Subject: six-axis collaborative robot arm

We build small assembly machines, and our customers want a robot arm that works beside people without a fence. We plan to make 3,500 a year, at a works cost below €7,000 each. We have our own machining and assembly shop, but we don't cut gears or wind motors, and no single tool may cost more than €60,000.

The arm carries 5 kg at its tool face over a reach of 850 mm and repeats within ±0.1 mm. Each joint reaches 180°/s and should turn a full turn either way. Complete with its tool it weighs less than 22 kg, so that two people can move it.

It must stop when it touches someone, to ISO/TS 15066. If power fails it holds its pose, and one person can then free any joint by hand. Our service people must be able to exchange a joint on site with hand tools. Protection is IP54.

The foot takes four M8 bolts on a 132 mm circle, with two 8 mm dowels on the same circle midway between bolts. Apart from the loose cable, it stays inside a 180 mm circle. Our control box gives 48 V, fused at 10 A, and an RS-485 bus. Typical work should draw about 200 W.

The tool face is ISO 9409-1-50-4-M6. Beside it we need an 8-pin M8 connector with 12 or 24 V at 600 mA.

Please include a first tool with a force sensor. It lifts smooth, flat parts of up to 3 kg by suction, from workshop air, and keeps hold of them if the electricity fails. Sensor and tool count toward the 5 kg.

The designer's answer:

**What the shoulder has to lift**

The worst static case is the arm stretched out level, with the wrist tilted until the tool face stands farthest out. The face lies 95 mm and 82 mm from wrist 1's axis in two square directions, or 125 mm in all. The load then sits 425 + 392 + 125 = 942 mm from the shoulder axis, and 5 kg there asks 5 × 9.81 × 0.942 = 46 N m. The arm's own weight adds an estimated 60 N m, so the shoulder must hold about 106 N m without end.

The elbow sees 5 × 9.81 × 0.517 = 25 N m from the load alone. At wrist 1 the suction tool is worse than the tool face: a 3 kg part 270 mm from the axis asks 7.9 N m, and tool and wrist bring that to about 10. Wrists 2 and 3 have shorter levers. The base axis lifts nothing, but its bearing takes the shoulder's tilting moment.

**Two joint sizes, three of each**

Six different joints would fit the loads best, but each would need its own castings and spares. A single size would be cheapest. A large joint weighs an estimated 3.7 kg against 1.2 for a small one, so six large ones add 7.5 kg and break the 22 kg limit. I take three large joints for base, shoulder and elbow, and three small ones for the wrists. Each size is then made 10,500 times a year, which serves the cost aim.

Every joint is a T-shaped housing. Its output leaves one end of the barrel, a cap closes the other, and the side port takes a neighbouring joint or a tube.

**Gear and motor**

A repeatability of 0.1 mm at 850 mm is 0.4 arcminutes. A low-backlash planetary gear has one to three, so I buy hollow strain wave units with a crossed roller bearing. The toothed ring is the output, which makes the ratio 101 to 1. At 180°/s the motor turns at 30 × 101 = 3,030 rpm.

The large motor gives 1.45 N m, or 1.45 × 101 × 0.8 = 117 N m at the joint. The gear's limit of 108 for mean torque rules, against 106 needed. The small motor gives 0.2 × 101 × 0.8 = 16 N m, and its gear allows 11 against 10. Peaks are 150 and 28 N m, which leaves the shoulder about 44 N m for acceleration. A small joint at the elbow would fail on the load alone.

Contact is sensed from motor current. Torque sensors would be more sensitive, but six of them work against the cost aim. Each joint has a motor encoder and an absolute encoder on its output.

**Holding the pose without power**

A spring-applied friction brake holds without play, but its coil must pull off the whole clamping force. Here a spring lifts a steel pin into a six-pointed star on the motor axle, and the solenoid works against only 3.4 N.

A rigid star would pass the shock to the gear, so it is clamped between bronze washers and slips. With 340 N and friction of 0.2 on two faces at a mean radius of about 16.8 mm, it slips at 2.3 N m, or 230 N m at the joint. The small one slips at 37. Both lie above the drives' peaks.

The solenoid's 48 ohm coil would burn 48 W if left on 48 V, or 288 W for six, more than the whole arm should draw in typical work. It pulls in for 50 ms and is then chopped to 0.18 A, 1.5 W. With the cap off, a finger on the plunger frees the joint.

**A coupling that opens from outside**

Gear and motor fill the barrel, so screws can't be reached from inside. Ten hexagon screws stand in the mating face instead. The next flange passes over their heads through keyholes and twists to a dowel; the tool flange has eight screws. A PTFE slide ring moves back to open a 5 mm gap for a spanner, and a rubber ring then closes the gap and seals it. The forearm's flange has a fixed 4.5 mm groove for the spanner, and the upper tube's open flanges take plain socket screws.

An M4 tightened to 3 N m clamps with about 3 / (0.2 × 0.004) = 3,750 N. Ten of them on a 50 mm radius, with friction of 0.15, hold 280 N m, above the 230 at which the brake slips. The small coupling with eight M3 holds 80.

**Housings and tubes**

Milling 21,000 housings a year from solid wastes most of the metal. Pressure die casting makes them faster, but tools for a housing with three slides would pass the €60,000 ceiling. The housings are gravity die cast in A356, with 1.5° of draft in the rear room and 3° in the pockets. Slide ring, gear, seal plate, stator and rear bearing sit in bores that step down from the front, so one clamping keeps them in line.

The upper arm is a 6061 tube, 86 mm outside and 80 inside, turned together with its flanges. At 150 N m it bends at 150,000 / 15,700 = 9.6 MPa, so strength doesn't set its wall. A cored casting turns the corner at the elbow and reduces to the 75 mm forearm tube. That tube is bonded at both ends; dowels and screws set its angle and back up the bonds.

Caps are moulded in polypropylene. Rear plates, brake stars and washers are blanked, since thousands of each are needed. Gears, motors, bearings, shaft seals, encoders and solenoids are bought.

**Foot and cable**

The foot is a 149 mm disc. A cable gland on its rim would reach 74.5 + 22 = 96.5 mm from the axis, outside the 90 allowed. I cut the rim back to 57.3 there, and the gland ends at 79.3.

**Wires inside, air outside**

Slip rings would allow endless turning, but nobody asked for that. Power and bus run through a hollow tube in each joint and twist with it. They are tied on both sides of the joint, with a plug at every board. Wires thin from AWG16 to AWG20 and AWG22 toward the tool, each step behind its own fuse.

The small joint's opening is 8 mm. A 6 mm hose would leave a crescent only 2 mm wide, so air and tool lines run outside.

**The suction tool**

Two 27 mm cups at an assumed 0.6 bar of vacuum hold 2 × 573 mm² × 0.06 MPa = 69 N, against 29 N for the part. An ejector makes the vacuum, and its valve is open without current. A bought six-axis force sensor sits between tool face and cups. Sensor and tool, with the valve, hoses and straps on the arm, weigh an estimated 0.9 kg, so with a 3 kg part they take at most 3.9 of the 5 kg.

**Assembly and service**

Each joint is built on the bench: guide and stator, then axle, seal and gear from the front. Brake and motor encoder ring follow from behind, before the output flange covers the axle's front end, which must rest on the anvil. Board, output encoder and rear plate come last. A picked shim sets the encoder's gap.

The arm is then stacked from the foot upward, wired and capped. To exchange a joint, take off the caps, unplug the wires, slide the rings back and undo the screws.

**Check against the brief**

The model has no release buttons, motor relays or safeguard against lost air yet. Release waits for these, for the tests, for the costing and for the buyer's answers on turning and sag.

- Payload: 106 of 108 N m at the shoulder and 10 of 11 at wrist 1, both estimates to be tested. With 5 kg besides the tool the shoulder needs over 110, above its gear's limit for mean torque.
- Reach: met. The tool axis gets 918 mm from the base axis.
- Repeatability, contact forces, IP54 and the 200 W: to be tested. Sensing by motor current is the weak spot for contact. At 180°/s the stretched arm's tool face moves at 3.14 × 0.942 = 3.0 m/s, and nothing tells it that someone is near. Wherever there is no fence, the controller always limits speed to what measured contact forces allow, which costs cycle time.
- Speed: to be tested. It takes 3,030 rpm of the motors, under full load too. Lifting the stretched arm at that speed takes 106 × 3.14 / 0.8 = 416 W from the shoulder's motor, before its losses, and the 10 A fuse allows 480 W for the whole arm. Those losses have to be worked out, and the controller paces moves in which several loaded joints run fast together.
- Full turn either way: missed at the elbow, where the wrist meets the base beyond about ±160°. The shoulder's axis lies only 89 mm above the mounting face, so it turns fully only on a narrow bracket with room for the elbow beneath, not on a table or a column. With the outside hoses on, the controller limits each joint to an estimated third of a turn, to be tested. Will these ranges do for the buyer? A full turn would need another arm layout and hoses inside.
- Mass: met at an estimated 19.3 kg with the tool.
- Holding without power: an arm at rest is held, as the shoulder's star slips at 230 N m against 106, but only after a sag of up to 60 / 101 = 0.6° at each joint, or 10 mm at full stretch from the shoulder alone, before the pin meets a point. Is that sag acceptable to the buyer? Less of it needs a star with more points, which leave the pin less time to rise. Catching a joint at full speed is to be tested: a point passes every 60 / (3,030 × 6) s = 3.3 ms, and the pin must rise between two. Freeing by hand is missed: it needs the cap off, too slow for someone pinned. Each cap needs a sealed push button over the plunger, shielded from the wires that coil there. It has to follow the brake's 3 mm stroke and spring back by itself, and the small joint leaves it only 12 mm between plunger and cap, close to a cap screw; how has to be worked out. A freed shoulder drops with up to 106 N m: each drive board needs a relay that shorts the motor without power, but only after the brake has stopped the arm, as a short at full speed could overload the gear. The relay's delay and its room on the board have to be worked out. The sinking speed and the push needed by hand are to be tested.
- Exchange with hand tools: to be tested. Plugs are fitted after the wires are threaded through a joint, so some must come off their wires before it can be lifted away. The service kit must hold a pin extractor for their crimped contacts.
- Foot, tool face, connector, supply and bus: met. The foot has four 8.5 mm bolt holes and two 8 mm dowel holes on a 132 mm circle, and its gland ends at 79.3 of 90 mm. The tool face has four M6 threads on a 50 mm circle and a 31.5 mm pilot. The M8 connector beside it has 8 pins and gives 12 or 24 V at 0.6 A. The boards take 48 V and RS-485.
- Suction: to be tested; on the assumed vacuum the sum allows 3 kg lifted from above. The part is kept without electricity, but holding it without air is missed. A check valve must keep the vacuum if the air fails, for a time to be tested, while a vacuum switch makes the arm set the part down. Letting go then takes a vent valve, shut without current. Where these three sit, and how their hoses and leads run, has to be worked out.
- Cost: not costed. Two joint sizes, sensing by current and permanent-mould castings serve it.
- Tool ceiling: not costed. Gravity dies were chosen for it.

design.py (build123d, millimetres) builds the pieces and their assembly, and ends with product, the parts list, where each made piece names the folder of its shop programs. Part 1 of 3:

FILE: design.py
import functools
import math
from types import SimpleNamespace

from build123d import *


# Six-axis collaborative arm, 5 kg, 850 mm. A joint's frame: origin where barrel and port cross, +z toward the cap, +x out of the port.
# A coupling's frame: origin in the mating face, +z out of the recess, the dowel on -x.

# ---- Axes and pose
SHOULDER_HEIGHT, UPPER_ARM, FOREARM, WRIST_OFFSET, TOOL_REACH = 89.2, 425, 392.25, 109.15, 82.3
UPPER_ARM_RISE, FOREARM_RISE, BASE_CABLE_TURN, TOOL_SOCKET_TURN = 56, -17, 45, -58
# Each axis as drawn, from the controller's zero (arm level, shoulder away from the base's cable); it runs a whole turn each way from that zero
POSE = (90 - BASE_CABLE_TURN, -UPPER_ARM_RISE, UPPER_ARM_RISE - FOREARM_RISE, 90 - FOREARM_RISE, 90, 180 + TOOL_SOCKET_TURN)
RANGES = [[-360 - angle, 360 - angle] for angle in POSE]
RANGES[2] = [-360, 360]  # the controller allows the elbow -433 to 287, but the wrist meets the base beyond about -233 and 87

# ---- The two joint sizes. rated and peak: the gear's limits for mean and for repeated torque. At 101 to 1 and 80% the motors give 117 and 16 N m without end, which covers the seals' drag
# The air gaps, 54 x 20.5 and 29 x 10, carry the rated 1.45 and 0.2 N m at under 16 kPa, which a shut motor bears for long
LARGE = SimpleNamespace(
    name="Large", r=58, port=70.5, out=65.35, front=58.2, lip=1.15, rim=41.3, slant=19, top=67, top_slant=3, crown=7,
    post_r=48, post_angles=(45, 135, 225, 315), top_post=12, screw=4, coupling_r=50, coupling_screw=16, washer=0.8, coupling_thread=10.5, keyhole=8.6, twist=9,
    gear_r=55, gear_front=-48, gear_seat=-24, gear_screw_r=51, gear_screws=12, gear_screw=30, race_r=46, cup_r=31,
    spline_r=42.5, spline_face=-55, spline_screw_r=38.5, flange_screw=16, hub_r=45, teeth=13,
    stator_r=42, rotor_r=27, stack=(-17.5, 3), end_turn=4, bulkhead=8, deck=16, lead_r=37, lead_hole=7.5,
    bearing="6805", journal=25, bearing_d=37, bearing_w=7, bearing_split=28.8, clip_groove=23.9, clip_t=1.2, wave_t=0.5,
    wave_seat=27, seal_seat=30, seal_d=37, rotor_seat=28, axle_bore=19, axle_flats=23, star_r=31, star_root=21,
    tube_d=17, tube_bore=13, tube_journal=15, tube_bearing="F6702", tube_bearing_d=21,
    output_ring_d=35, output_ring_h=6, reader_spacer=0, reader_screw=5,  # the read head stands beside the tube's bearing
    disc=(41.6, 25.5, 0.5), disc_cone=0.9, disc_force=113, discs=3, lining_d=42,
    board_r=53, board_flat=41, wire_way=20, pocket_r=(17, 44), rated=108, peak=150, amps=8.6, motor_wire="AWG18 PTFE")
SMALL = SimpleNamespace(
    name="Small", r=38, port=47, out=47.65, front=39.5, lip=2.15, rim=25.8, slant=21, top=55, top_slant=0, crown=10,
    post_r=29.5, post_angles=(60, 180, 300), top_post=10, screw=3, coupling_r=31, coupling_screw=14, washer=0.5, coupling_thread=7.2, keyhole=6.8, twist=11,
    gear_r=35, gear_front=-35, gear_seat=-20, gear_screw_r=32, gear_screws=8, gear_screw=20, race_r=27.5, cup_r=17.5,
    spline_r=25, spline_face=-40, spline_screw_r=22, flange_screw=12, hub_r=27, teeth=7,
    stator_r=27, rotor_r=14.5, stack=(-13.5, -3.5), end_turn=3.5, bulkhead=1, deck=7, lead_r=22.5, lead_hole=6,
    bearing="6803", journal=17, bearing_d=26, bearing_w=5, bearing_split=19.9, clip_groove=16.2, clip_t=1, wave_t=0.3,
    wave_seat=18, seal_seat=20, seal_d=26, rotor_seat=19, axle_bore=14, axle_flats=15.8, star_r=18, star_root=14.3,
    tube_d=13, tube_bore=10, tube_journal=12, tube_bearing="F6701", tube_bearing_d=18,
    output_ring_d=26, output_ring_h=5.5, reader_spacer=2.5, reader_screw=8,  # the ring turns between solenoid and power plug, so the read head reaches in under the tube's bearing
    disc=(27.7, 17.3, 0.4), disc_cone=0.6, disc_force=80, discs=1, lining_d=28,
    board_r=33.5, board_flat=23.5, wire_way=16, pocket_r=(12.5, 26.5), rated=11, peak=28, amps=1.3, motor_wire="AWG22 PTFE")
# Sockets on the drive boards (x, y, angle): J1, J3 power and bus on the port's side; J2, J4 on the wire tube's; J5 motor; J6 brake; J7 output encoder; J8 fused power for the wrists
LARGE.sockets = {"J1": (35, 3, 90), "J3": (35.5, 15, 90), "J5": (34, -12, 90), "J2": (-12, -45, 0), "J4": (10, -45, 0), "J6": (-45, -14, 90), "J7": (0, 45, 0), "J8": (0, -45.5, 180)}
SMALL.sockets = {"J1": (18, 0.5, 270), "J3": (18.5, 10.5, 90), "J5": (18.5, -11, 90), "J2": (-6, -25.5, 0), "J4": (4.5, -26, 0), "J6": (-21, -18.5, 0), "J7": (0, 27, 0)}
# Bridges for the harnesses' cable ties (x, y, heading toward the plugs): in the rear plates, on the wire tube's side and the port's, and in the tool board
LARGE.ties, SMALL.ties, TOOL_TIE, TIE_HOLE = [(24, -22, 225), (18, 16, 270)], [(10.5, -18.2, 210)], (9, -11.5, 180), 3
TOOL_SOCKETS = {"J1": (-12.5, 4.6, 90), "J3": (-14, -4, 90), "J2": (10, 0, 90)}
ENCODER_NETS, TOOL_NETS = ("+3V3", "GND", "SCK", "MISO", "MOSI", "CS"), ("AI2", "AI3", "DI1", "DI0", "+24V", "DO1", "DO0", "GND")
SIZES = (LARGE, LARGE, LARGE, SMALL, SMALL, SMALL)

# ---- Shared by both sizes
SPIGOT, PORT_WALL, PORT_STEP, EDGE = 5, 2.5, 0.25, 0.4
RIM_RELIEF = 0.2  # a flange bears only on the floor of its recess, under the screws; its rim stands clear of the mouth
FIT, SPIGOT_FIT, BEARING_PRESS, BEARING_SLIP, PRESS = 0.02, 0.05, 0.005, 0.01, 0.02  # on the radius
COUPLING_ANGLES = (30, 60, 90, 120, 150, 210, 240, 270, 300, 330)
DOWEL_D, DOWEL_L, DOWEL_DEPTH, DOWEL_SLOT, DOWEL_SLOT_DEPTH = 3, 6, 3.5, 3.1, 3
ALIGN_Z, ALIGN_SEAT, ALIGN_SPOT, ALIGN_HOLE, ALIGN_SCREW, ALIGN_THREAD = -2.75, 0.7, 6, 3.1, 8, 7.2  # the M3 alignment screw in each port's wall, on +x
SLIDE_WALL, SLIDE_LIP, SLIDE_L, SLIDE_ROOM, FLAT_RING_W, FLAT_RING_SQUEEZE = 1.5, 1, 8, 7, 5, 0.7
SLIDE_COMPOUND = "grey PTFE with 10 percent PEEK"
ROOM_WALL, ROOM_DRAFT, POCKET_DRAFT, RIB, SLEEVE, SPOT_D, SPOT_DEPTH = 3.7, 1.5, 3, 3, 3.5, 8, 0.5
WEB_POCKETS, WEB_POCKET_DEPTH = (67.5, 90, 112.5, 157.5, 180, 202.5, 247.5, 270, 292.5), 20
SEAL_PLATE_T, SEAL_W, PILOT, LEAD_ANGLE, GEAR_THREAD, SPLINE_GRIP = 1.5, 4, 2, -20, 7.5, 6
GEAR_CORD, GEAR_GROOVE, SEAT_CORD, SEAT_GROOVE = 0.8, (1.1, 0.6), 1, (1.5, 0.8)  # O-rings, and width and depth of their grooves
WAVE_ROOM, WAVE_W = 1.5, 2.5  # the spring under the front motor bearing
CLIP_ROOM = 25  # a spot face in the small housing's cast floor, for the lugs of the axle's ring DIN 471 17 x 1; the large ring's lugs run over the bore
CAP_WALL, CAP_DRAFT, CAP_SKIRT, CAP_BEAD, CAP_BEAD_H, CAP_NOTCH, CAP_STRIP, GASKET_T, GASKET_GAP = 2, 4, 1.3, 1.5, 3.6, 7, 14, 3, 2
# Heights above the deck, the rear face of the bulkhead
STAR_Z, STAR_T, STAR_POINTS, LINING_T, DISC_BITE, MOTOR_RING_Z, RING_T = 2.5, 2, 6, 0.8, 0.12, 8.5, 1.8
RING_HUB_H, RING_HUB_WALL, SET_SCREW_ANGLE = 4.5, 3, 155
TRACK_W, READER_GAP, SPACER_D, SPACER_BORE = 4, 0.5, 4, 2.2  # the output encoder's magnetic track lies along the rim of its ring
RING_SHIM = 1  # DIN 988 shims under the ring's hub, picked for each joint on a gap fixture, set READER_GAP within 0.1; the nominal one is drawn
LOW_POST, BOARD_T, MID_POST, PLATE_T, POST_AF, POST_STUD, POST_THREAD = 12, 1.6, 15, 1.5, 5, 5.5, 6.5
BOARD_TOP = LOW_POST + BOARD_T
PLATE_Z = BOARD_TOP + MID_POST
PIN_D, PIN_NECK, PIN_Z, PIN_HEAD, PIN_L, PIN_BORE, PIN_BORE_L, PIN_OUTSET, BRAKE_STROKE = 8, 3, -2, 6.8, 12.8, 5, 4.5, 2, 3
GUIDE_SHANK, GUIDE_FOOT, GUIDE_FLOOR, GUIDE_HEAD, GUIDE_TOP, GUIDE_STEP, GUIDE_VENT = 10, -6, -5.2, 12, 5, (1.5, 1.2), 2  # the pin's guide
SOLENOID, SOLENOID_SCREWS, PLUNGER_D, PLUNGER_TOP = (13, 18, 14), 7, 4.5, 5
SPRING_D, SPRING_WIRE, SPRING_FREE, SPRING_L = 4.6, 0.4, 11.5, PIN_Z + PIN_BORE_L - GUIDE_FLOOR  # 1.9 N with the pin in the star, 3.4 N released
READER, READER_SCREWS, MOTOR_READER = (16, 9, 4.5), 5.5, (5, 4, 1.2)
TUBE_BEARING_W, TUBE_BEARING_FLANGE = 4, (0.75, 0.8)  # the flange's step and thickness
BUSH_SHANK, BUSH_HEAD, BUSH_WALL, TUBE_END = 8, 2, 1, PLATE_Z + PLATE_T + 1
BEAD, BEAD_W, BEAD_AT, BEAD_GROOVE = 0.3, 2.5, 6.5, 2
PLATE_HALF, PLATE_HUB, PLATE_ARM, PLATE_SLOT = 39, 18, 4, 1.6

# ---- Base, tubes, elbow and tool flange
BASE_D, BASE_T, BASE_BOLT_R, BASE_HOLE, BASE_BOLT_SEAT, BASE_ROOM_R, BASE_FLOOR = 149, 15, 66, 8.5, 9, 40, 3
GLAND_Z, GLAND_NOTCH, GLAND_THREAD, BASE_CABLE_D = 9.5, 32, 11, 6.6
EARTH_R, EARTH_ANGLE, EARTH_POCKET, EARTH_DEPTH, EARTH_THREAD, LUG_T = 45, 285, 10, 6, 7, 0.8
BASE_H, BASE_BOLT_L = SHOULDER_HEIGHT - LARGE.out, 25
TABLE_Z = BASE_BOLT_L - BASE_BOLT_SEAT  # the table's face; the four bolts end in the table, at z = 0
UPPER_D, UPPER_BORE, UPPER_FLANGE, UPPER_FILLET, UPPER_SCREW = 86, 80, 5, 3, 18
UPPER_L = UPPER_ARM - 2 * LARGE.port
ELBOW_X, ELBOW_MITRE, ELBOW_WALL, ELBOW_SPIGOT, ELBOW_BORE, ELBOW_RING, ELBOW_MOUTH, ELBOW_CLOCK = 62, 53, 4, 25, 61, 19, 88, 45
ELBOW_Z = LARGE.port + SMALL.port + SMALL.out - WRIST_OFFSET
FORE_D, FORE_TUBE_BORE, FORE_BORE, FORE_COLLAR, FORE_SCREWS, FORE_DOWEL = 75, 70, 70.6, 1, (16, 24), 8
FORE_GAP, FORE_LEDGE, FORE_HUB_BORE, FORE_PLUG_BORE, FORE_WEB = 4.5, 0.5, 46, 60, 5
SADDLE_SIDE, SADDLE_H = 12, 5
FORE_START = SMALL.lip + FORE_GAP + FORE_LEDGE + FORE_COLLAR
FORE_PLUG = FORE_START + ELBOW_SPIGOT
FORE_END = FOREARM - SMALL.port - ELBOW_X
TOOL_D, TOOL_BOSS, TOOL_BOSS_H, TOOL_PILOT, TOOL_PILOT_H, TOOL_BOLT_R, TOOL_THREAD, TOOL_DOWEL = 75, 63, 6.5, 31.5, 6, 25, 8.5, 6  # ISO 9409-1-50-4-M6
TOOL_L = TOOL_REACH - SMALL.out
TOOL_ANGLES = tuple(a for a in COUPLING_ANGLES if a % 180 != 90)
TOOL_ROOM_R, TOOL_LEDGE, TOOL_BOARD_R, TOOL_BOARD_SCREW = 26, 19, 25.5, 22
TOOL_SOCKET_Z, TOOL_FLAT, TOOL_FLAT_W, TOOL_PLUG_L = -14.5, 35, 14, 36
DIAGONALS, SQUARE = (45, 135, 225, 315), (0, 90, 180, 270)

# ---- Wrist sensor, suction tool and dress pack
SENSOR_H, BODY_H, STUB_D, STUB_H, PILOT_H, BODY_SCREW_SEAT = 37.5, 21, 36, 26, 3, 12
ARM_W, ARM_H, ARM_ROOT, ARM_END, ARM_DROP, ARM_HOLES, CUPS, CUP_D, CUP_H, STEM_H = 12, 12, 14, 84, 15, (46, 56, 66), (36, 76), 27, 32, 8
VALVE_AT, VALVE, EJECTOR_D, EJECTOR_L, EJECTOR_WAIST, STRAP_T, STRAP_W = 181, (55, 24, 20), 13, 93, 11.4, 1.5, 10
FORE_STRAP_Z, EJECTOR_STRAP_Z, EJECTOR_Z, OUTLET_Z = -8, 3, 6, -12  # from the valve's middle
PORTS_UP, EJECTOR_UP = FORE_D / 2 + 11, FORE_D / 2 + VALVE[2] + EJECTOR_D / 2
STRAP_AT, STRAP_LIFT, LOOP_AT, LOOP_UP, LOOP_SIDE, LOOP_BAR, CLAMP_T, CLAMP_W = 272, 6, 168, 100, 56, 8, 0.8, 12

PITCH = {2: 0.4, 2.5: 0.45, 3: 0.5, 4: 0.7, 5: 0.8, 6: 1, 8: 1, 12: 1.5}
UP, DOWN = (Align.CENTER, Align.CENTER, Align.MIN), (Align.CENTER, Align.CENTER, Align.MAX)


def sin(a):
    return math.sin(math.radians(a))


def cos(a):
    return math.cos(math.radians(a))


def tan(a):
    return math.tan(math.radians(a))


def polar(r, a):
    return r * cos(a), r * sin(a)


def circle_of(r, angles):
    return [polar(r, a) for a in angles]


def gear_angles(s):
    return [(k + 0.5) * 360 / s.gear_screws for k in range(s.gear_screws)]


def pin_spot(s):
    return -s.star_r - PIN_OUTSET, 0


def reader_y(s):
    """The middle of the read head lies over the middle of the ring's track."""
    return (s.output_ring_d - TRACK_W) / 2


def reader_z(s):
    return PLATE_Z - s.reader_spacer


def output_ring_z(s):
    return reader_z(s) - READER[2] - READER_GAP - s.output_ring_h


def motor_reader_spot(s):
    return s.journal / 2 + 2.5, 0


def solenoid_screws(s):
    return [(pin_spot(s)[0], k * SOLENOID_SCREWS) for k in (1, -1)]


def reader_screws(s):
    return [(k * READER_SCREWS, reader_y(s)) for k in (1, -1)]


def tie_holes(x, y, heading):
    return [(x + dx, y + dy) for dx, dy in circle_of(TIE_HOLE, (heading - 90, heading + 90))]


def disc_top(s):
    """The upper circlip presses the nested disc springs to a quarter of their cone. With 340 N and 80 N, and friction 0.2 on the two keyed bronze washers,
    the stars slip at 2.3 and 0.36 N m: 230 and 37 N m at the joint, over the drives' peaks and under the gears' momentary limits of 284 and 54."""
    return STAR_Z + STAR_T + LINING_T + s.discs * s.disc[2] + s.disc_cone / 4


def clip_heights(s):
    return s.deck + STAR_Z - LINING_T - s.clip_t, s.deck + disc_top(s)


def chamfered(corners):
    """A closed outline; a third figure at a corner is its chamfer."""
    points = []
    for before, corner, after in zip(corners[-1:] + corners[:-1], corners, corners[1:] + corners[:1]):
        for other in (before, after) if len(corner) > 2 else ():
            share = corner[2] / math.dist(corner[:2], other[:2])
            points.append(tuple(c + (o - c) * share for c, o in zip(corner[:2], other[:2])))
        points += [corner] if len(corner) == 2 else []
    return points


def half_section(corners):
    """The sketch of a turned piece, from (radius, z) corners."""
    with BuildSketch(Plane.XZ, mode=Mode.PRIVATE) as sketch:
        with BuildLine():
            Polyline(*chamfered(corners), close=True)
        make_face()
    return sketch.sketch


def band(r0, r1, z0, z1):
    return [(r0, z0), (r1, z0), (r1, z1), (r0, z1)]


@functools.cache
def turned(*corners):
    with BuildPart(mode=Mode.PRIVATE) as part:
        revolve(half_section(list(corners)), Axis.Z)
    return part.part


def tap_drill(d, depth):
    """Diameter and full depth of the hole under a thread."""
    return round(d - PITCH[d], 2), depth + 2 * PITCH[d]


def stepped(d, depth, core, core_depth):
    return turned((0, 2), (d / 2, 2), (d / 2, -depth), (core / 2, -depth), (core / 2, -core_depth), (0, -core_depth - core / 2 * tan(20)))


def tapped(d, depth):
    return stepped(d, depth, *tap_drill(d, depth))


def reamed(d, depth):
    return stepped(d, depth, d - 0.2, depth + 0.6)


def plain(d, depth, above=2):
    return turned(*band(0, d / 2, -depth, above))


def holes(plane, spots, hole):
    """Sinks a hole at each spot of a face whose normal points out of the metal."""
    add([plane.location * Pos(*spot) * hole for spot in spots], mode=Mode.SUBTRACT)


def level(z, way=1):
    return Plane((0, 0, z), x_dir=(1, 0, 0), z_dir=(0, 0, way))


def radial(r, angle, z):
    return Plane((*polar(r, angle), z), x_dir=(0, 0, 1), z_dir=(*polar(1, angle), 0))


def sloping(z, angle):
    return Plane((0, 0, z), x_dir=(cos(angle), 0, sin(angle)), z_dir=(-sin(angle), 0, cos(angle)))


def recess(s):
    """The corners of a coupling's recess, from its mouth down."""
    return [(s.r - PORT_WALL, 0, EDGE), (s.r - PORT_WALL, -SPIGOT)]


def align_seat(s):
    return radial(s.r - ALIGN_SEAT, 0, ALIGN_Z)


def align_thread(s, z, way=1):
    """Where the alignment screw enters a spigot whose shoulder lies at z."""
    return radial(s.r - PORT_WALL - SPIGOT_FIT, 0, z + way * ALIGN_Z)


def coupling_holes(s, face, angles=COUPLING_ANGLES):
    holes(face.offset(-SPIGOT), circle_of(s.coupling_r, angles), tapped(s.screw, s.coupling_thread))
    holes(face.offset(-SPIGOT), [(-s.coupling_r, 0)], reamed(DOWEL_D, DOWEL_DEPTH))
    seat = Plane(face.location * align_seat(s).location)
    holes(seat, [(0, 0)], plain(ALIGN_SPOT, 0, 4))
    holes(seat, [(0, 0)], plain(ALIGN_HOLE, PORT_WALL))


def arc_slot(r, start, sweep, width):
    with BuildSketch(mode=Mode.PRIVATE) as slot:
        SlotArc(Edge.make_three_point_arc(*circle_of(r, (start, start + sweep / 2, start + sweep))), width)
    return slot.sketch


def keyholes(s, z):
    """Cuts a flange whose shoulder lies at z. Its twist ends at the dowel, and the alignment screw keeps it there."""
    with BuildSketch(level(z - SPIGOT), mode=Mode.PRIVATE) as eyes:
        add([arc_slot(s.coupling_r, a, s.twist, s.screw + 0.4) for a in COUPLING_ANGLES])
        with Locations(*circle_of(s.coupling_r, [a + s.twist for a in COUPLING_ANGLES])):
            Circle(s.keyhole / 2)
    extrude(eyes.sketch, SPIGOT + s.lip, mode=Mode.SUBTRACT)
    with BuildSketch(level(z - SPIGOT), mode=Mode.PRIVATE) as stop:
        add(arc_slot(s.coupling_r, 180, s.twist, DOWEL_SLOT))
    extrude(stop.sketch, DOWEL_SLOT_DEPTH, mode=Mode.SUBTRACT)
    holes(align_thread(s, z), [(0, 0)], tapped(3, ALIGN_THREAD))


# ---- Housing
def blend(s, side, reach):
    """The fillet between barrel and port: tight in the crotch, wide on the flanks."""
    barrel, port, sections = s.r - 0.08, s.r - PORT_STEP - 0.08, []
    for k in range(-8, 9):
        angle = k * 86 / 8
        y, grow = port * sin(angle), 0.45 * s.r * (1 - cos(angle))
        corner = Vector(math.sqrt(barrel**2 - y**2), y, side * port * cos(angle))
        on_port, on_barrel = corner + Vector(s.r / 6 + grow, 0, 0), corner + Vector(0, 0, side * (reach + grow))
        into_port, into_barrel = Vector(0, 0, -1.5 * side), Vector(-1.5, 0, 0)
        back = Wire.make_polygon([on_barrel, on_barrel + into_barrel, corner + into_port + into_barrel, on_port + into_port, on_port], close=False)
        sections.append(Wire([Edge.make_bezier(on_port, corner, on_barrel), *back.edges()]))
    return Solid.make_loft(sections)


def housing_skin(s, stock=0):
    with BuildPart() as skin:
        with Locations((0, 0, -s.front - stock)):
            Cylinder(s.r, 3 * s.r, align=UP, rotation=(0, 0, 180))
        with BuildSketch(radial(0, 0, 0)):
            Circle(s.r - PORT_STEP)
        extrude(amount=s.port + stock)
        add(blend(s, 1, 0.8))
        add(blend(s, -1, s.front - s.r))
        split(bisect_by=sloping(s.rim + stock, s.slant), keep=Keep.BOTTOM)
    return skin.part


def rear_room(s):
    """The cast room for brake and board; the large size has pockets between webs round its stator."""
    floor, r = s.deck + SPOT_DEPTH, s.r - ROOM_WALL
    with BuildPart() as room:
        revolve(half_section([(0, floor), (r, floor), (r + 2 * s.r * tan(ROOM_DRAFT), floor + 2 * s.r), (0, floor + 2 * s.r)]), Axis.Z)
        fillet(room.edges().sort_by(Axis.Z)[0], 0.7)
        for angle in WEB_POCKETS if s is LARGE else ():
            with BuildSketch(level(floor)):
                with Locations(polar(s.stator_r + 7.2, angle)):
                    RectangleRounded(7.5, 15, 3, rotation=angle)
            extrude(amount=-WEB_POCKET_DEPTH, taper=POCKET_DRAFT)
    return room.part


def port_pockets(s):
    """The wire way and the pockets between the radial ribs of the port."""
    start = radial(s.port - SPIGOT + 2, 0, 0)
    with BuildPart() as pockets:
        for angle in range(45, 316, 30):
            with BuildSketch(start) as sector:
                near, far = [(r, r * tan(15) - RIB / 2 + 0.1) for r in (s.wire_way + SLEEVE if angle in (45, 315) else s.pocket_r[0], s.pocket_r[1])]
                Polygon((near[0], -near[1]), (far[0], -far[1]), far, near, align=None, rotation=angle)
                fillet(sector.vertices(), s.r / 28)
            extrude(amount=-s.r / 2, taper=POCKET_DRAFT)
        Cylinder(s.r, 2 * s.r, rotation=(0, 0, 180), mode=Mode.SUBTRACT)
        with BuildSketch(start):
            with Locations(((s.coupling_r - s.wire_way / 2) / 2, 0)):
                SlotOverall(s.coupling_r + s.wire_way / 2, s.wire_way)
        extrude(amount=s.stator_r + SLEEVE - start.origin.X, taper=POCKET_DRAFT)
    return pockets.part


def seal_plate_r(s):
    return s.race_r + 1.5


def housing_bore(s):
    """Seats of slide ring, gear, seal plate, stator and rear bearing, from the front."""
    slide, plate, turns, seat = s.r - SLIDE_WALL, seal_plate_r(s), s.stator_r - 1, s.bearing_d / 2 + BEARING_SLIP
    return [(slide, -s.front, EDGE), (slide, SLIDE_ROOM - s.front), (s.gear_r, SLIDE_ROOM - s.front, EDGE), (s.gear_r, s.gear_seat), (plate, s.gear_seat, 0.3),
            (plate, s.gear_seat + SEAL_PLATE_T), (s.stator_r, s.gear_seat + SEAL_PLATE_T, EDGE), (s.stator_r, s.stack[1]), (turns, s.stack[1]), (turns, s.bulkhead),
            (seat, s.bulkhead, EDGE), (seat, s.bulkhead + s.bearing_w), (seat - 1.5, s.bulkhead + s.bearing_w), (seat - 1.5, s.deck + 2)]


def housing(s):
    port = radial(s.port, 0, 0)
    with BuildPart() as part:
        add(housing_skin(s))
        add(rear_room(s), mode=Mode.SUBTRACT)
        add(port_pockets(s), mode=Mode.SUBTRACT)
        revolve(half_section([(0, -s.front - 1), (s.r + 1, -s.front - 1), (s.r + 1, -s.front), *housing_bore(s), (0, s.deck + 2)]), Axis.Z, mode=Mode.SUBTRACT)
        holes(port, [(0, 0)], turned((0, 1), (s.r, 1), (s.r, 0), *recess(s), (0, -SPIGOT)))
        coupling_holes(s, port)
        holes(level(s.gear_seat, -1), circle_of(s.gear_screw_r, gear_angles(s)), tapped(s.screw, GEAR_THREAD))
        holes(level(s.deck + SPOT_DEPTH), circle_of(s.post_r, s.post_angles), plain(SPOT_D, SPOT_DEPTH))
        holes(level(s.deck), circle_of(s.post_r, s.post_angles), tapped(3, POST_THREAD))
        holes(level(s.deck + SPOT_DEPTH), [pin_spot(s)], plain(GUIDE_HEAD + 0.5, SPOT_DEPTH))
        holes(level(s.deck), [pin_spot(s)], plain(GUIDE_SHANK, s.deck - s.bulkhead + 1))
        holes(level(s.deck), [polar(s.lead_r, LEAD_ANGLE)], plain(s.lead_hole, s.deck - s.bulkhead + 1))
        if s is SMALL:
            holes(level(s.deck + SPOT_DEPTH), [(0, 0)], plain(CLIP_ROOM, SPOT_DEPTH))
    return part.part


# ---- Cap and its gasket
def cap_cone(s, r, draft):
    """A drafted wall that meets the slanted rim at radius r all round."""
    with BuildPart() as cone:
        with Locations((r * tan(s.slant) * tan(draft), 0, s.rim)):
            Cone(r + s.r * tan(draft), r - s.r * tan(draft), 2 * s.r, rotation=(0, 0, 90))
    return cone.part


def cap_dome(s, inset=0):
    top = sloping(s.top - inset, s.top_slant)
    with BuildPart() as dome:
        add(cap_cone(s, s.r + 0.3 - inset, CAP_DRAFT))
        split(bisect_by=top, keep=Keep.BOTTOM)
        fillet(dome.faces().sort_by(Axis.Z)[-1].edges(), s.crown - inset)
    return dome.part


def cap_seat(s):
    return s.deck + PLATE_Z + PLATE_T + s.top_post


def cap_notches(s, z, width):
    with BuildPart() as notches:
        for angle in s.post_angles:
            for rise in (0, 16):
                with BuildSketch(level(z + rise)):
                    with Locations(polar(s.post_r + 8, angle)):
                        SlotCenterToCenter(16, width + 2 * rise * tan(POCKET_DRAFT), rotation=angle)
            loft(ruled=True)
    return notches.part


def cap_outside(s):
    with BuildPart() as bead:
        add(cap_cone(s, s.r + CAP_BEAD, CAP_DRAFT))
        split(bisect_by=sloping(s.rim + CAP_BEAD_H, s.slant), keep=Keep.BOTTOM)
    with BuildPart() as strip:
        with BuildSketch(Plane.YZ):
            Trapezoid(CAP_STRIP + 4, s.top - s.crown - s.r * tan(s.top_slant), 87, align=(Align.CENTER, Align.MIN))
        extrude(amount=-2 * s.r)
        add(cap_cone(s, s.r + 0.9, CAP_DRAFT), mode=Mode.INTERSECT)
    with BuildPart() as outside:
        add(cap_dome(s))
        add([bead.part, strip.part] if s is SMALL else bead.part)
        add(cap_notches(s, cap_seat(s) + CAP_WALL, CAP_NOTCH), mode=Mode.SUBTRACT)
        holes(level(cap_seat(s) + CAP_WALL), circle_of(s.post_r, s.post_angles), plain(3.4, CAP_WALL))
        split(bisect_by=sloping(s.rim - CAP_SKIRT, s.slant), keep=Keep.TOP)
    return outside.part


def cap_inside(s):
    with BuildPart() as skirt:
        add(cap_cone(s, s.r + 0.15, 2))
        split(bisect_by=sloping(s.rim + GASKET_GAP / cos(s.slant), s.slant), keep=Keep.BOTTOM)
    with BuildPart() as inside:
        add(cap_dome(s, CAP_WALL))
        add(cap_notches(s, cap_seat(s), CAP_NOTCH + 3), mode=Mode.SUBTRACT)
        add(skirt.part)
    return inside.part


def cap(s):
    with BuildPart() as part:
        add(cap_outside(s))
        add(cap_inside(s), mode=Mode.SUBTRACT)
    return part.part


def gasket_axes(s):
    return [((s.r - 0.3) / cos(s.slant), s.r - 0.1), ((s.r - 3.3) / cos(s.slant), s.r - 3.2)]


def gasket(s):
    with BuildPart() as part:
        with BuildSketch():
            Ellipse(*gasket_axes(s)[0])
            Ellipse(*gasket_axes(s)[1], mode=Mode.SUBTRACT)
        extrude(amount=GASKET_T)
    return part.part


# ---- Output side
def output_flange_section(s):
    face, spigot, rim, seat, tube = -s.out - SPIGOT, s.r - PORT_WALL - SPIGOT_FIT, s.r - PORT_STEP, s.bearing_d / 2 + BEARING_SLIP, s.tube_journal / 2
    return [(tube, face), (spigot, face, 0.5), (spigot, RIM_RELIEF - s.out), (rim, RIM_RELIEF - s.out, 0.3), (rim, s.lip - s.out, 0.3), (s.hub_r, s.lip - s.out), (s.hub_r, s.spline_face + PILOT, EDGE),
            (s.spline_r, s.spline_face + PILOT, EDGE), (s.spline_r, s.spline_face), (seat, s.spline_face, EDGE), (seat, spring_floor(s)), (tube, spring_floor(s), 0.2)]


def spring_floor(s):
    return s.spline_face - s.bearing_w - WAVE_ROOM


def seat_groove(s):
    """Diameter, floor and roof of the groove whose O-ring seals the sliding outer ring of the front bearing, and keeps it from creeping."""
    (width, depth), middle = SEAT_GROOVE, s.spline_face - s.bearing_w / 2
    return s.bearing_d + 2 * depth, middle - width / 2, middle + width / 2


def flange_screw_seat(s):
    return s.spline_face + SPLINE_GRIP - s.flange_screw


def output_flange(s):
    face, (d, low, high) = -s.out - SPIGOT, seat_groove(s)
    with BuildPart() as part:
        revolve(half_section(output_flange_section(s)), Axis.Z)
        revolve(half_section(band(0, d / 2, low, high)), Axis.Z, mode=Mode.SUBTRACT)
        keyholes(s, -s.out)
        screws = circle_of(s.spline_screw_r, gear_angles(s))
        holes(level(face, -1), screws, plain(s.screw + 0.4, s.spline_face - face + 1))
        holes(level(face, -1), screws, plain(2 * s.screw, flange_screw_seat(s) - face))
    return part.part


def wire_tube_section(s):
    """The output encoder's shaft: pressed into the flange up to one shoulder; the ring stands on its shim on the other, under the rear bearing."""
    start, end, ring, front, rear = -s.out - SPIGOT, s.deck + TUBE_END, s.deck + output_ring_z(s) - RING_SHIM, s.tube_journal / 2 + PRESS, s.tube_journal / 2 - BEARING_PRESS
    return [(s.tube_bore / 2, start), (front, start, EDGE), (front, spring_floor(s)), (s.tube_d / 2, spring_floor(s)), (s.tube_d / 2, ring), (rear, ring), (rear, end, 0.3), (s.tube_bore / 2, end)]


def bead_grooves(s):
    """Diameter, floor and roof of the grooves that the bushes snap into, rear and front."""
    return [(s.tube_bore + 2 * BEAD + 0.1, middle - BEAD_GROOVE / 2, middle + BEAD_GROOVE / 2) for middle in (s.deck + TUBE_END - BEAD_AT, BEAD_AT - s.out - SPIGOT)]


def wire_tube(s):
    with BuildPart() as part:
        revolve(half_section(wire_tube_section(s)), Axis.Z)
        for d, low, high in bead_grooves(s):
            revolve(half_section(band(0, d / 2, low, high)), Axis.Z, mode=Mode.SUBTRACT)
    return part.part


def wire_bush(s):
    """Two barbs dent the thin shank on their way in, and catch in the tube's groove."""
    shank, bore, tip = s.tube_bore / 2 - FIT, s.tube_bore / 2 - BUSH_WALL, s.tube_bore / 2 + BEAD
    with BuildPart() as part:
        revolve(half_section([(shank - 0.1, -BEAD_AT - 1.2), (tip, -BEAD_AT), (tip, -BEAD_AT + 0.8), (shank - 0.1, -BEAD_AT + 0.8)]), Axis.Z)
        Box(BEAD_W, s.tube_d, 2 * BUSH_SHANK, mode=Mode.INTERSECT)
        revolve(half_section([(bore + 0.15, -BUSH_SHANK), (shank, -BUSH_SHANK, 0.3), (shank, 0), (s.tube_d / 2, 0), (s.tube_d / 2, BUSH_HEAD, EDGE), (bore + 0.15, BUSH_HEAD, 0.8), (bore, 0)]), Axis.Z)
    return part.part


def slide_ring_section(s):
    """With the flat ring off, it slides into the housing and opens a gap of 5 for the spanner."""
    face, bore, body = -s.front - FLAT_RING_W - SLIDE_LIP + FIT, s.gear_r + 0.1, s.r - SLIDE_WALL - 0.05
    return [(bore, face), (s.r - 0.2, face), (s.r - 0.2, face + SLIDE_LIP), (body, face + SLIDE_LIP), (body, face + SLIDE_L, 0.3), (bore, face + SLIDE_L)]


def flat_ring_section(s):
    """At its free width: squeezed by 12%, it seals on the housing and presses the slide ring on the output flange."""
    bore, low, high = s.r - SLIDE_WALL - 0.09, -FLAT_RING_SQUEEZE / 2, FLAT_RING_W + FLAT_RING_SQUEEZE / 2
    return [(bore, low), (s.r, low, EDGE), (s.r, high, EDGE), (bore, high)]


# ---- Motor axle, seal plate and brake
def axle_section(s):
    journal, wave, seal, rotor = s.journal / 2 + BEARING_PRESS, s.wave_seat / 2 + 0.015, s.seal_seat / 2, s.rotor_seat / 2 - FIT
    start, shoulder, end = s.spline_face - s.bearing_w, s.spline_face + s.teeth + 4, s.deck + MOTOR_RING_Z + RING_T
    return [(s.axle_bore / 2, start), (journal, start, EDGE), (journal, s.spline_face), (wave, s.spline_face, 0.2), (wave, shoulder), (seal, shoulder, EDGE), (seal, s.stack[0]),
            (rotor, s.stack[0]), (rotor, s.bulkhead, 0.3), (journal, s.bulkhead), (journal, end, 0.3), (s.axle_bore / 2, end)]


def clip_grooves(s):
    """DIN 471 grooves, from z to z; the spring pushes each ring against the outer flank."""
    low, high = clip_heights(s)
    return (low, low + s.clip_t + 0.1), (high - 0.1, high + s.clip_t)


def flats_start(s):
    return clip_heights(s)[0] + s.clip_t / 2


def axle(s):
    with BuildPart() as part:
        revolve(half_section(axle_section(s)), Axis.Z)
        for groove in clip_grooves(s):
            revolve(half_section(band(s.clip_groove / 2, s.journal, *groove)), Axis.Z, mode=Mode.SUBTRACT)
        with Locations(*[(side * (s.axle_flats / 2 + 2), 0, flats_start(s)) for side in (1, -1)]):  # two flats drive the brake washers
            Box(4, s.journal, s.journal, align=UP, mode=Mode.SUBTRACT)
    return part.part


def seal_plate_section(s):
    """Pressed into the housing, to lie 0.05 under the gear's seat; the O-ring in the gear's brim seals on it."""
    rim, seat, hole, nose, face, back = seal_plate_r(s) + 2 * PRESS, s.seal_d / 2, s.seal_seat / 2 + 1, s.gear_seat - SEAL_W, s.gear_seat + 0.05, s.gear_seat + SEAL_PLATE_T
    return [(seat, nose, EDGE), (seat + 2, nose, EDGE), (seat + 2, face), (rim, face), (rim, back, 0.3), (hole, back), (hole, s.gear_seat), (seat, s.gear_seat)]


def star_corners(s):
    """(x, y, corner radius) round the star; each point tapers to a short straight edge."""
    step, corners = 360 / STAR_POINTS, []
    for angle in [step * (k + 0.5) for k in range(STAR_POINTS)]:
        corners += [(s.star_r * cos(angle) - y * sin(angle), s.star_r * sin(angle) + y * cos(angle), 1) for y in (-1.2, 1.2)] + [(*polar(s.star_root, angle + step / 2), 3)]
    return corners


def rounded_outline(corners):
    with BuildSketch(mode=Mode.PRIVATE) as outline:
        Polygon(*[corner[:2] for corner in corners], align=None)
        for x, y, radius in corners:
            fillet(outline.vertices().sort_by_distance((x, y, 0))[0], radius)
    return outline.sketch


def brake_star(s):
    with BuildPart() as part:
        extrude(rounded_outline(star_corners(s)), STAR_T)
        Hole(s.journal / 2 + 0.1)
    return part.part


def lining_bore(s):
    """Radius, and half the width across the flats."""
    return s.journal / 2 + 0.1, s.axle_flats / 2 + 0.05


def brake_washer(s):
    r, flat = lining_bore(s)
    with BuildPart() as part:
        Cylinder(s.lining_d / 2, LINING_T, align=UP)
        with BuildSketch():
            Circle(r)
            Rectangle(2 * flat, s.lining_d, mode=Mode.INTERSECT)
        extrude(amount=LINING_T, mode=Mode.SUBTRACT)
    return part.part


# The head's upper edge is square, so that a tooth can't cam it down; at top speed it rises 0.5 (wrists) or 1.3 between two teeth
BRAKE_PIN_SECTION = [(0, PIN_BORE_L), (PIN_BORE / 2, PIN_BORE_L), (PIN_BORE / 2, 0), (PIN_D / 2 - 0.03, 0, 0.3), (PIN_D / 2 - 0.03, PIN_HEAD), (PIN_NECK / 2, PIN_HEAD, 0.5), (PIN_NECK / 2, PIN_L, EDGE), (0, PIN_L)]
BRAKE_GUIDE_SECTION = [(GUIDE_VENT / 2, GUIDE_FOOT), (GUIDE_SHANK / 2 + PRESS, GUIDE_FOOT, 0.3), (GUIDE_SHANK / 2 + PRESS, 0), (GUIDE_HEAD / 2, 0), (GUIDE_HEAD / 2, GUIDE_TOP, 0.3),
                       (PIN_D / 2, GUIDE_TOP, 0.3), (PIN_D / 2, GUIDE_FLOOR), (GUIDE_VENT / 2, GUIDE_FLOOR)]


# ---- Board and rear plate
def board_holes(s):
    return [((0, 0), s.tube_d + 1.5), (pin_spot(s), PLUNGER_D + 1.5)] + [(spot, 3.2) for spot in circle_of(s.post_r, s.post_angles)]


def drive_board(s):
    with BuildPart() as part:
        with BuildSketch():
            Circle(s.board_r)
            split(bisect_by=Plane.YZ.offset(s.board_flat), keep=Keep.BOTTOM)
            for spot, d in board_holes(s):
                with Locations(spot):
                    Circle(d / 2, mode=Mode.SUBTRACT)
        extrude(amount=BOARD_T)
    return part.part


def plate_corners(s):
    if s is LARGE:  # square, with a bay over the plugs
        half = [(26, 22, 6), (PLATE_HALF, 28, 2), (PLATE_HALF, PLATE_HALF, 4), (-PLATE_HALF - 1, PLATE_HALF, 4)]
    else:  # three arms; the wide one carries the solenoid
        angle, tip = s.post_angles[0], s.post_r + 3.6
        arm = [(r * cos(angle) - y * sin(angle), r * sin(angle) + y * cos(angle), radius) for r, y, radius in ((16, -PLATE_ARM, 4), (tip, -PLATE_ARM, 3.5), (tip, PLATE_ARM, 3.5), (PLATE_HUB, PLATE_ARM, 3))]
        half = [*arm, (-10, PLATE_HUB - 0.4, 10), (-16, 10.5, 3), (-26, 10.5, 3), (-tip, 3, 3)]
    return half + [(x, -y, radius) for x, y, radius in reversed(half)]


def plate_holes(s):
    return [((0, 0), s.tube_bearing_d + 2 * FIT), (pin_spot(s), PLUNGER_D + 1.5), *[(spot, 3.2) for spot in circle_of(s.post_r, s.post_angles)], *[(spot, 2.2) for spot in solenoid_screws(s) + reader_screws(s)],
            *[(spot, TIE_HOLE) for tie in s.ties for spot in tie_holes(*tie)]]


def plate_slots(s):
    """Curved slots round the hub: radius, start, sweep."""
    return [(12.1, 205, 110), (15.3, 228, 48)] if s is SMALL else []


def rear_plate(s):
    with BuildPart() as part:
        with BuildSketch():
            add(rounded_outline(plate_corners(s)))
            for spot, d in plate_holes(s):
                with Locations(spot):
                    Circle(d / 2, mode=Mode.SUBTRACT)
            for slot in plate_slots(s):
                add(arc_slot(*slot, PLATE_SLOT), mode=Mode.SUBTRACT)
        extrude(amount=PLATE_T)
    return part.part


# ---- The made pieces of the joints
def make_large_housing():
    return housing(LARGE)


def make_small_housing():
    return housing(SMALL)


def make_large_cap():
    return cap(LARGE)


def make_small_cap():
    return cap(SMALL)


def make_large_gasket():
    return gasket(LARGE)


def make_small_gasket():
    return gasket(SMALL)


def make_large_output_flange():
    return output_flange(LARGE)


def make_small_output_flange():
    return output_flange(SMALL)


def make_large_wire_tube():
    return wire_tube(LARGE)


def make_small_wire_tube():
    return wire_tube(SMALL)


def make_large_wire_bush():
    return wire_bush(LARGE)


def make_small_wire_bush():
    return wire_bush(SMALL)


def make_large_slide_ring():
    return turned(*slide_ring_section(LARGE))


def make_small_slide_ring():
    return turned(*slide_ring_section(SMALL))


def make_large_flat_ring():
    return turned(*flat_ring_section(LARGE))


def make_small_flat_ring():
    return turned(*flat_ring_section(SMALL))


def make_large_motor_axle():
    return axle(LARGE)


def make_small_motor_axle():
    return axle(SMALL)


def make_large_seal_plate():
    return turned(*seal_plate_section(LARGE))


def make_small_seal_plate():
    return turned(*seal_plate_section(SMALL))


def make_large_brake_star():
    return brake_star(LARGE)


def make_small_brake_star():
    return brake_star(SMALL)


def make_large_brake_washer():
    return brake_washer(LARGE)


def make_small_brake_washer():
    return brake_washer(SMALL)


def make_large_drive_board():
    return drive_board(LARGE)


def make_small_drive_board():
    return drive_board(SMALL)


def make_large_rear_plate():
    return rear_plate(LARGE)


def make_small_rear_plate():
    return rear_plate(SMALL)


def make_brake_pin():
    return turned(*BRAKE_PIN_SECTION)


def make_brake_guide():
    """A steel cup for spring and pin. Its wall backs the pin at the height of the star, and is cut away on the star's side."""
    with BuildPart() as part:
        revolve(half_section(BRAKE_GUIDE_SECTION), Axis.Z)
        with Locations((GUIDE_STEP[0], 0, GUIDE_STEP[1])):
            Box(GUIDE_HEAD, GUIDE_HEAD, GUIDE_TOP, align=(Align.MIN, Align.CENTER, Align.MIN), mode=Mode.SUBTRACT)
    return part.part


def make_brake_spring():
    # the room that its coils take
    return turned(*band(SPRING_D / 2 - SPRING_WIRE, SPRING_D / 2, 0, SPRING_L))


# ---- Base, tubes, elbow, tool flange
BASE_SECTION = [(0, 0), (BASE_D / 2, 0, 0.5), (BASE_D / 2, BASE_T, 1), (LARGE.r - PORT_STEP, BASE_T, 1), (LARGE.r - PORT_STEP, BASE_H, 0.3),
                *[(r, BASE_H + z, *edge) for r, z, *edge in recess(LARGE)], (BASE_ROOM_R, BASE_H - SPIGOT, EDGE), (BASE_ROOM_R, BASE_FLOOR), (0, BASE_FLOOR)]
GLAND_FACE, EARTH_Z = radial(LARGE.r - ALIGN_SEAT, 0, GLAND_Z), BASE_H - SPIGOT - EARTH_DEPTH


def make_base_plate():
    with BuildPart() as part:
        revolve(half_section(BASE_SECTION), Axis.Z)
        coupling_holes(LARGE, level(BASE_H))
        holes(level(BASE_T), circle_of(BASE_BOLT_R, DIAGONALS), plain(BASE_HOLE, BASE_T))
        holes(level(BASE_T), circle_of(BASE_BOLT_R, DIAGONALS), plain(14, BASE_T - BASE_BOLT_SEAT))
        holes(level(BASE_T), circle_of(BASE_BOLT_R, (90, 270)), plain(8, BASE_T))  # 8 H7 for the table's dowels
        with Locations(GLAND_FACE):
            Box(2 * BASE_H, GLAND_NOTCH, BASE_D / 2, align=UP, mode=Mode.SUBTRACT)
        holes(GLAND_FACE, [(0, 0)], stepped(12, GLAND_THREAD, 12 - PITCH[12], LARGE.r - BASE_ROOM_R))
        with BuildSketch(level(EARTH_Z)):  # pocket for the earth lug
            with Locations(polar(EARTH_R - EARTH_POCKET / 2, EARTH_ANGLE)):
                SlotCenterToCenter(EARTH_POCKET, EARTH_POCKET, rotation=EARTH_ANGLE)
        extrude(amount=EARTH_DEPTH, mode=Mode.SUBTRACT)
        holes(level(EARTH_Z), [polar(EARTH_R, EARTH_ANGLE)], tapped(4, EARTH_THREAD))
    return part.part


def upper_tube_end():
    """One flange of the upper tube, from the bore round to the tube's outside."""
    spigot, rim = LARGE.r - PORT_WALL - SPIGOT_FIT, LARGE.r - PORT_STEP
    return [(UPPER_BORE / 2, -SPIGOT, 1), (spigot, -SPIGOT, 0.5), (spigot, RIM_RELIEF), (rim, RIM_RELIEF, 0.3), (rim, UPPER_FLANGE, EDGE), (UPPER_D / 2, UPPER_FLANGE)]


UPPER_ALIGN_FACES = [align_thread(LARGE, 0), align_thread(LARGE, UPPER_L, -1)]

def make_upper_tube():
    with BuildPart() as part:
        revolve(half_section(upper_tube_end() + [(r, UPPER_L - z, *edge) for r, z, *edge in reversed(upper_tube_end())]), Axis.Z)
        fillet([e for e in part.edges().filter_by(GeomType.CIRCLE) if abs(e.radius - UPPER_D / 2) < 0.01], UPPER_FILLET)
        for face in (level(-SPIGOT, -1), level(UPPER_L + SPIGOT)):
            holes(face, circle_of(LARGE.coupling_r, COUPLING_ANGLES), plain(4.5, SPIGOT + UPPER_FLANGE + 1))
            holes(face, [(-LARGE.coupling_r, 0)], plain(DOWEL_SLOT, DOWEL_SLOT_DEPTH))
        for face in UPPER_ALIGN_FACES:
            holes(face, [(0, 0)], tapped(3, ALIGN_THREAD))
    return part.part


def elbow_bend(wall=0):
    """The reducing bend from the elbow's face to the forearm; with a wall, the room inside it."""
    large, small, weight = LARGE.r - wall, SMALL.r - PORT_STEP - 1.5 * wall, cos(45)
    # centre, half axis toward the inside of the bend, and half width: at the face, at the mitre, at the forearm
    sections = [(Vector(0, 0, 0), Vector(large, 0, 0), large), (Vector(0, 0, ELBOW_Z), Vector(large, 0, -small), ELBOW_MITRE - wall), (Vector(ELBOW_X, 0, ELBOW_Z), Vector(0, 0, -small), small)]
    quarter = ((0, 1), (45, weight), (90, 1))
    faces = [Face.make_bezier_surface([[centre + (inward * cos(start + a) + Vector(0, half * sin(start + a), 0)) / w for a, w in quarter] for centre, inward, half in sections],
                                      [[along * w for _, w in quarter] for _, along in quarter]) for start in DIAGONALS]
    rims = [edge for face in faces for edge in face.edges()]
    ends = [Face(Wire([e for e in rims if abs((e @ 0.5 - plane.origin).dot(plane.z_dir)) < 0.001])) for plane in (ELBOW_FACE, ELBOW_END)]
    return Solid(Shell(faces + ends)).fix()


ELBOW_FACE, ELBOW_END = Plane((0, 0, 0), x_dir=(*polar(1, ELBOW_CLOCK), 0), z_dir=(0, 0, -1)), radial(ELBOW_X, 0, ELBOW_Z)
ELBOW_DOWEL_FACES = [Plane(ELBOW_END.location * radial(FORE_BORE / 2, angle, FORE_DOWEL).location) for angle in (90, 270)]


def elbow_room(past=1):
    with BuildPart() as room:
        add(elbow_bend(ELBOW_WALL))
        split(bisect_by=level(ELBOW_RING), keep=Keep.TOP)
        revolve(half_section(band(0, ELBOW_MOUTH / 2, -past, ELBOW_RING + 1)), Axis.Z)
        with BuildSketch(ELBOW_END.offset(-1)):
            Circle(ELBOW_BORE / 2)
        extrude(amount=ELBOW_SPIGOT + 1 + past)
    return room.part


def make_passive_elbow():
    with BuildPart() as part:
        add(elbow_bend())
        add(ELBOW_END.location * turned((0, 0), (FORE_BORE / 2 - 0.05, 0), (FORE_BORE / 2 - 0.05, ELBOW_SPIGOT, 1), (0, ELBOW_SPIGOT)))
        add(elbow_room(), mode=Mode.SUBTRACT)
        holes(ELBOW_FACE, [(0, 0)], turned((0, 1), (LARGE.r - 1, 1), (LARGE.r - 1, 0), *recess(LARGE), (0, -SPIGOT)))
        coupling_holes(LARGE, ELBOW_FACE)
        for face in ELBOW_DOWEL_FACES:
            holes(face, [(0, 0)], plain(DOWEL_D, DOWEL_L))
    return part.part


FOREARM_SECTION = [(FORE_BORE / 2, FORE_START, EDGE), (FORE_D / 2, FORE_START, 0.3), (FORE_D / 2, FORE_END, 0.3), (FORE_BORE / 2, FORE_END, EDGE),
                   (FORE_BORE / 2, FORE_END - ELBOW_SPIGOT - 1), (FORE_TUBE_BORE / 2, FORE_END - ELBOW_SPIGOT - 2), (FORE_TUBE_BORE / 2, FORE_PLUG + 2), (FORE_BORE / 2, FORE_PLUG + 1)]
FOREARM_FLANGE_SECTION = [(FORE_HUB_BORE / 2, -SPIGOT, 1), (SMALL.r - PORT_WALL - SPIGOT_FIT, -SPIGOT, 0.5), (SMALL.r - PORT_WALL - SPIGOT_FIT, RIM_RELIEF), (SMALL.r - PORT_STEP, RIM_RELIEF, 0.3), (SMALL.r - PORT_STEP, FORE_START, 0.3),
                          (FORE_BORE / 2 - SPIGOT_FIT, FORE_START), (FORE_BORE / 2 - SPIGOT_FIT, FORE_PLUG, 1), (FORE_PLUG_BORE / 2, FORE_PLUG, 0.5),
                          (FORE_PLUG_BORE / 2, SMALL.lip + FORE_GAP + FORE_WEB), (FORE_HUB_BORE / 2, SMALL.lip + FORE_GAP + FORE_WEB, 1)]
# Radius, floor and roof of the gap for the screw heads and the spanner, and of the flat ring's seat over it
FORE_GROOVES = [(SMALL.hub_r, SMALL.lip, SMALL.lip + FORE_GAP), (SMALL.r - SLIDE_WALL - 0.05, SMALL.lip - FORE_LEDGE, FORE_START - FORE_COLLAR)]
FORE_SCREW_FACES = [radial(FORE_D / 2, angle, z) for angle in (0, 180) for z in FORE_SCREWS]
FORE_DOWEL_FACES = [radial(FORE_D / 2, angle, FORE_END - FORE_DOWEL) for angle in (90, 270)]


def make_forearm_tube():
    """Bonded at both ends. Dowels and screws, whose holes come from one jig, set wrist 1 parallel to the elbow and back up the bonds."""
    with BuildPart() as part:
        revolve(half_section(FOREARM_SECTION), Axis.Z)
        with Locations(*FORE_SCREW_FACES):
            CounterSinkHole(1.7, 3.36, 4, 90)
        for face in FORE_DOWEL_FACES:
            holes(face, [(0, 0)], plain(DOWEL_D, DOWEL_L))
    return part.part


def make_forearm_flange():
    with BuildPart() as part:
        revolve(half_section(FOREARM_FLANGE_SECTION), Axis.Z)
        for r, low, high in FORE_GROOVES:
            revolve(half_section(band(r, SMALL.r, low, high)), Axis.Z, mode=Mode.SUBTRACT)
        keyholes(SMALL, 0)
        for face in FORE_SCREW_FACES:
            holes(face, [(0, 0)], plain(3, 9))
    return part.part


TOOL_SECTION = [(0, TOOL_PILOT_H - TOOL_L), (TOOL_PILOT / 2, TOOL_PILOT_H - TOOL_L), (TOOL_PILOT / 2, -TOOL_L, 0.5), (TOOL_BOSS / 2, -TOOL_L, 0.8), (TOOL_BOSS / 2, TOOL_BOSS_H - TOOL_L), (TOOL_D / 2, TOOL_BOSS_H - TOOL_L, 1.5),
                (TOOL_D / 2, 0, 0.3), *recess(SMALL), (TOOL_ROOM_R, -SPIGOT, EDGE), (TOOL_ROOM_R, -TOOL_LEDGE), (TOOL_BOARD_SCREW - 2.5, -TOOL_LEDGE), (TOOL_BOARD_SCREW - 2.5, -TOOL_LEDGE - 4), (0, -TOOL_LEDGE - 4)]
TOOL_FACE, TOOL_SOCKET_FACE = level(-TOOL_L, -1), radial(TOOL_FLAT, 0, TOOL_SOCKET_Z)
TOOL_BOARD_HOLES, TOOL_TIE_HOLES = circle_of(TOOL_BOARD_SCREW, (90, 270)), tie_holes(*TOOL_TIE)


def make_tool_flange():
    with BuildPart() as part:
        revolve(half_section(TOOL_SECTION), Axis.Z)
        coupling_holes(SMALL, level(0), TOOL_ANGLES)
        holes(level(-TOOL_LEDGE), TOOL_BOARD_HOLES, tapped(2, 4.5))
        holes(TOOL_FACE, circle_of(TOOL_BOLT_R, DIAGONALS), tapped(6, TOOL_THREAD))
        holes(TOOL_FACE, [(TOOL_BOLT_R, 0)], reamed(TOOL_DOWEL, 6))
        with Locations(TOOL_SOCKET_FACE):
            Box(TOOL_FLAT_W, 40, 5, align=UP, mode=Mode.SUBTRACT)
        holes(TOOL_SOCKET_FACE, [(0, 0)], stepped(8, 7.5, 8 - PITCH[8], TOOL_FLAT - TOOL_ROOM_R + 1))
    return part.part


def make_tool_board():
    with BuildPart() as part:
        Cylinder(TOOL_BOARD_R, BOARD_T, align=UP)
        with Locations(*TOOL_BOARD_HOLES):
            Hole(1.1)
        with Locations(*TOOL_TIE_HOLES):
            Hole(TIE_HOLE / 2)
    return part.part


# ---- Suction tool: origin in the sensor's face, the arm along +x
ARM_Z = -BODY_H - ARM_DROP
HOLDER_SECTION = [(0, -BODY_H - STUB_H), (STUB_D / 2, -BODY_H - STUB_H, 1.5), (STUB_D / 2, -BODY_H), (TOOL_D / 2, -BODY_H, 2), (TOOL_D / 2, 0, 1), (TOOL_PILOT / 2 - FIT, 0), (TOOL_PILOT / 2 - FIT, PILOT_H, 0.5), (0, PILOT_H)]
ARM_SCREW_FACE = radial(8, 180, ARM_Z)


def make_cup_holder():
    with BuildPart() as part:
        revolve(half_section(HOLDER_SECTION), Axis.Z)
        holes(level(-BODY_H, -1), circle_of(TOOL_BOLT_R, SQUARE), plain(6.6, BODY_H))
        holes(level(-BODY_H, -1), circle_of(TOOL_BOLT_R, SQUARE), plain(11, BODY_H - BODY_SCREW_SEAT))
        with Locations(radial(ARM_ROOT, 0, ARM_Z)):
            Box(ARM_H + 0.1, STUB_D, 6, align=UP, mode=Mode.SUBTRACT)
        holes(ARM_SCREW_FACE, [(0, 0)], plain(5.5, STUB_D))
        holes(ARM_SCREW_FACE, [(0, 0)], plain(9.5, 0, 12))
    return part.part


def make_cup_arm():
    with BuildPart() as part:
        with BuildSketch(Plane.YZ.offset(ARM_ROOT)):
            Rectangle(ARM_W, ARM_H)
        extrude(amount=ARM_END - ARM_ROOT)
        holes(level(ARM_H / 2), [(x, 0) for x in CUPS], plain(5, ARM_H))
        holes(Plane.XZ.offset(ARM_W / 2), [(x, 0) for x in ARM_HOLES], plain(5, ARM_W))
        holes(Plane((ARM_ROOT, 0, 0), z_dir=(-1, 0, 0)), [(0, 0)], tapped(5, 10))
    return part.part


# ---- Bought units
def race(s, gap):
    """The crossed rollers' vee between the two rings, from front to back."""
    middle = (s.gear_front + s.gear_seat) / 2 - 1
    return [(s.race_r + gap, s.gear_front), (s.race_r + gap, middle - 2), (s.race_r + gap + 2, middle), (s.race_r + gap, middle + 2)]


def gear_o_rings(s):
    """Bore of the O-ring in the flexspline's brim and in the circular spline's face, and the middle of its groove."""
    return (2 * s.race_r, s.gear_seat - GEAR_GROOVE[1] / 2), (2 * s.cup_r + 3, s.spline_face + GEAR_GROOVE[1] / 2)


def gear_groove(bore, z):
    (width, depth), r = GEAR_GROOVE, (bore + GEAR_CORD) / 2
    return half_section(band(r - width / 2, r + width / 2, z - depth / 2, z + depth / 2))


def make_flexspline(s):
    """Silk-hat flexible spline on the outer ring of the crossed roller bearing."""
    mouth, rim = s.spline_face + 1, s.gear_r - FIT
    with BuildPart() as part:
        revolve(half_section([*race(s, 0.04), (s.race_r + 0.04, s.gear_seat - 1), (s.cup_r + 0.5, s.gear_seat - 1), (s.cup_r + 0.5, mouth + s.teeth), (s.cup_r + 0.9, mouth + s.teeth), (s.cup_r + 0.9, mouth),
                              (s.cup_r, mouth), (s.cup_r, s.gear_seat - 0.5), (s.stator_r, s.gear_seat - 0.5), (s.stator_r, s.gear_seat), (rim, s.gear_seat, 0.5), (rim, s.gear_front, 0.3)]), Axis.Z)
        revolve(gear_groove(*gear_o_rings(s)[0]), Axis.Z, mode=Mode.SUBTRACT)
        with Locations(*circle_of(s.gear_screw_r, gear_angles(s))):
            Hole(s.screw / 2 + 0.2)
    return part.part


def make_circular_spline(s):
    """Toothed ring on the inner ring of the crossed roller bearing."""
    back, mesh = s.gear_seat - 2.5, s.spline_face + s.teeth + 1
    with BuildPart() as part:
        revolve(half_section([(s.cup_r + 0.95, s.spline_face), (s.spline_r - FIT, s.spline_face, 0.5), (s.spline_r - FIT, s.gear_front), *race(s, 0), (s.race_r, back),
                              (s.cup_r + 2, back), (s.cup_r + 2, mesh), (s.cup_r + 0.95, mesh)]), Axis.Z)
        revolve(gear_groove(*gear_o_rings(s)[1]), Axis.Z, mode=Mode.SUBTRACT)
        holes(level(s.spline_face, -1), circle_of(s.spline_screw_r, gear_angles(s)), plain(s.screw, SPLINE_GRIP + 1.5))
    return part.part


def make_wave_generator(s):
    z, bore, rim = s.spline_face + 1, s.wave_seat / 2, s.cup_r - 0.05
    return turned((bore, z), (rim, z, 0.5), (rim, z + s.teeth, 0.5), (bore + 3, z + s.teeth), (bore + 3, z + s.teeth + 3), (bore, z + s.teeth + 3, 0.3))
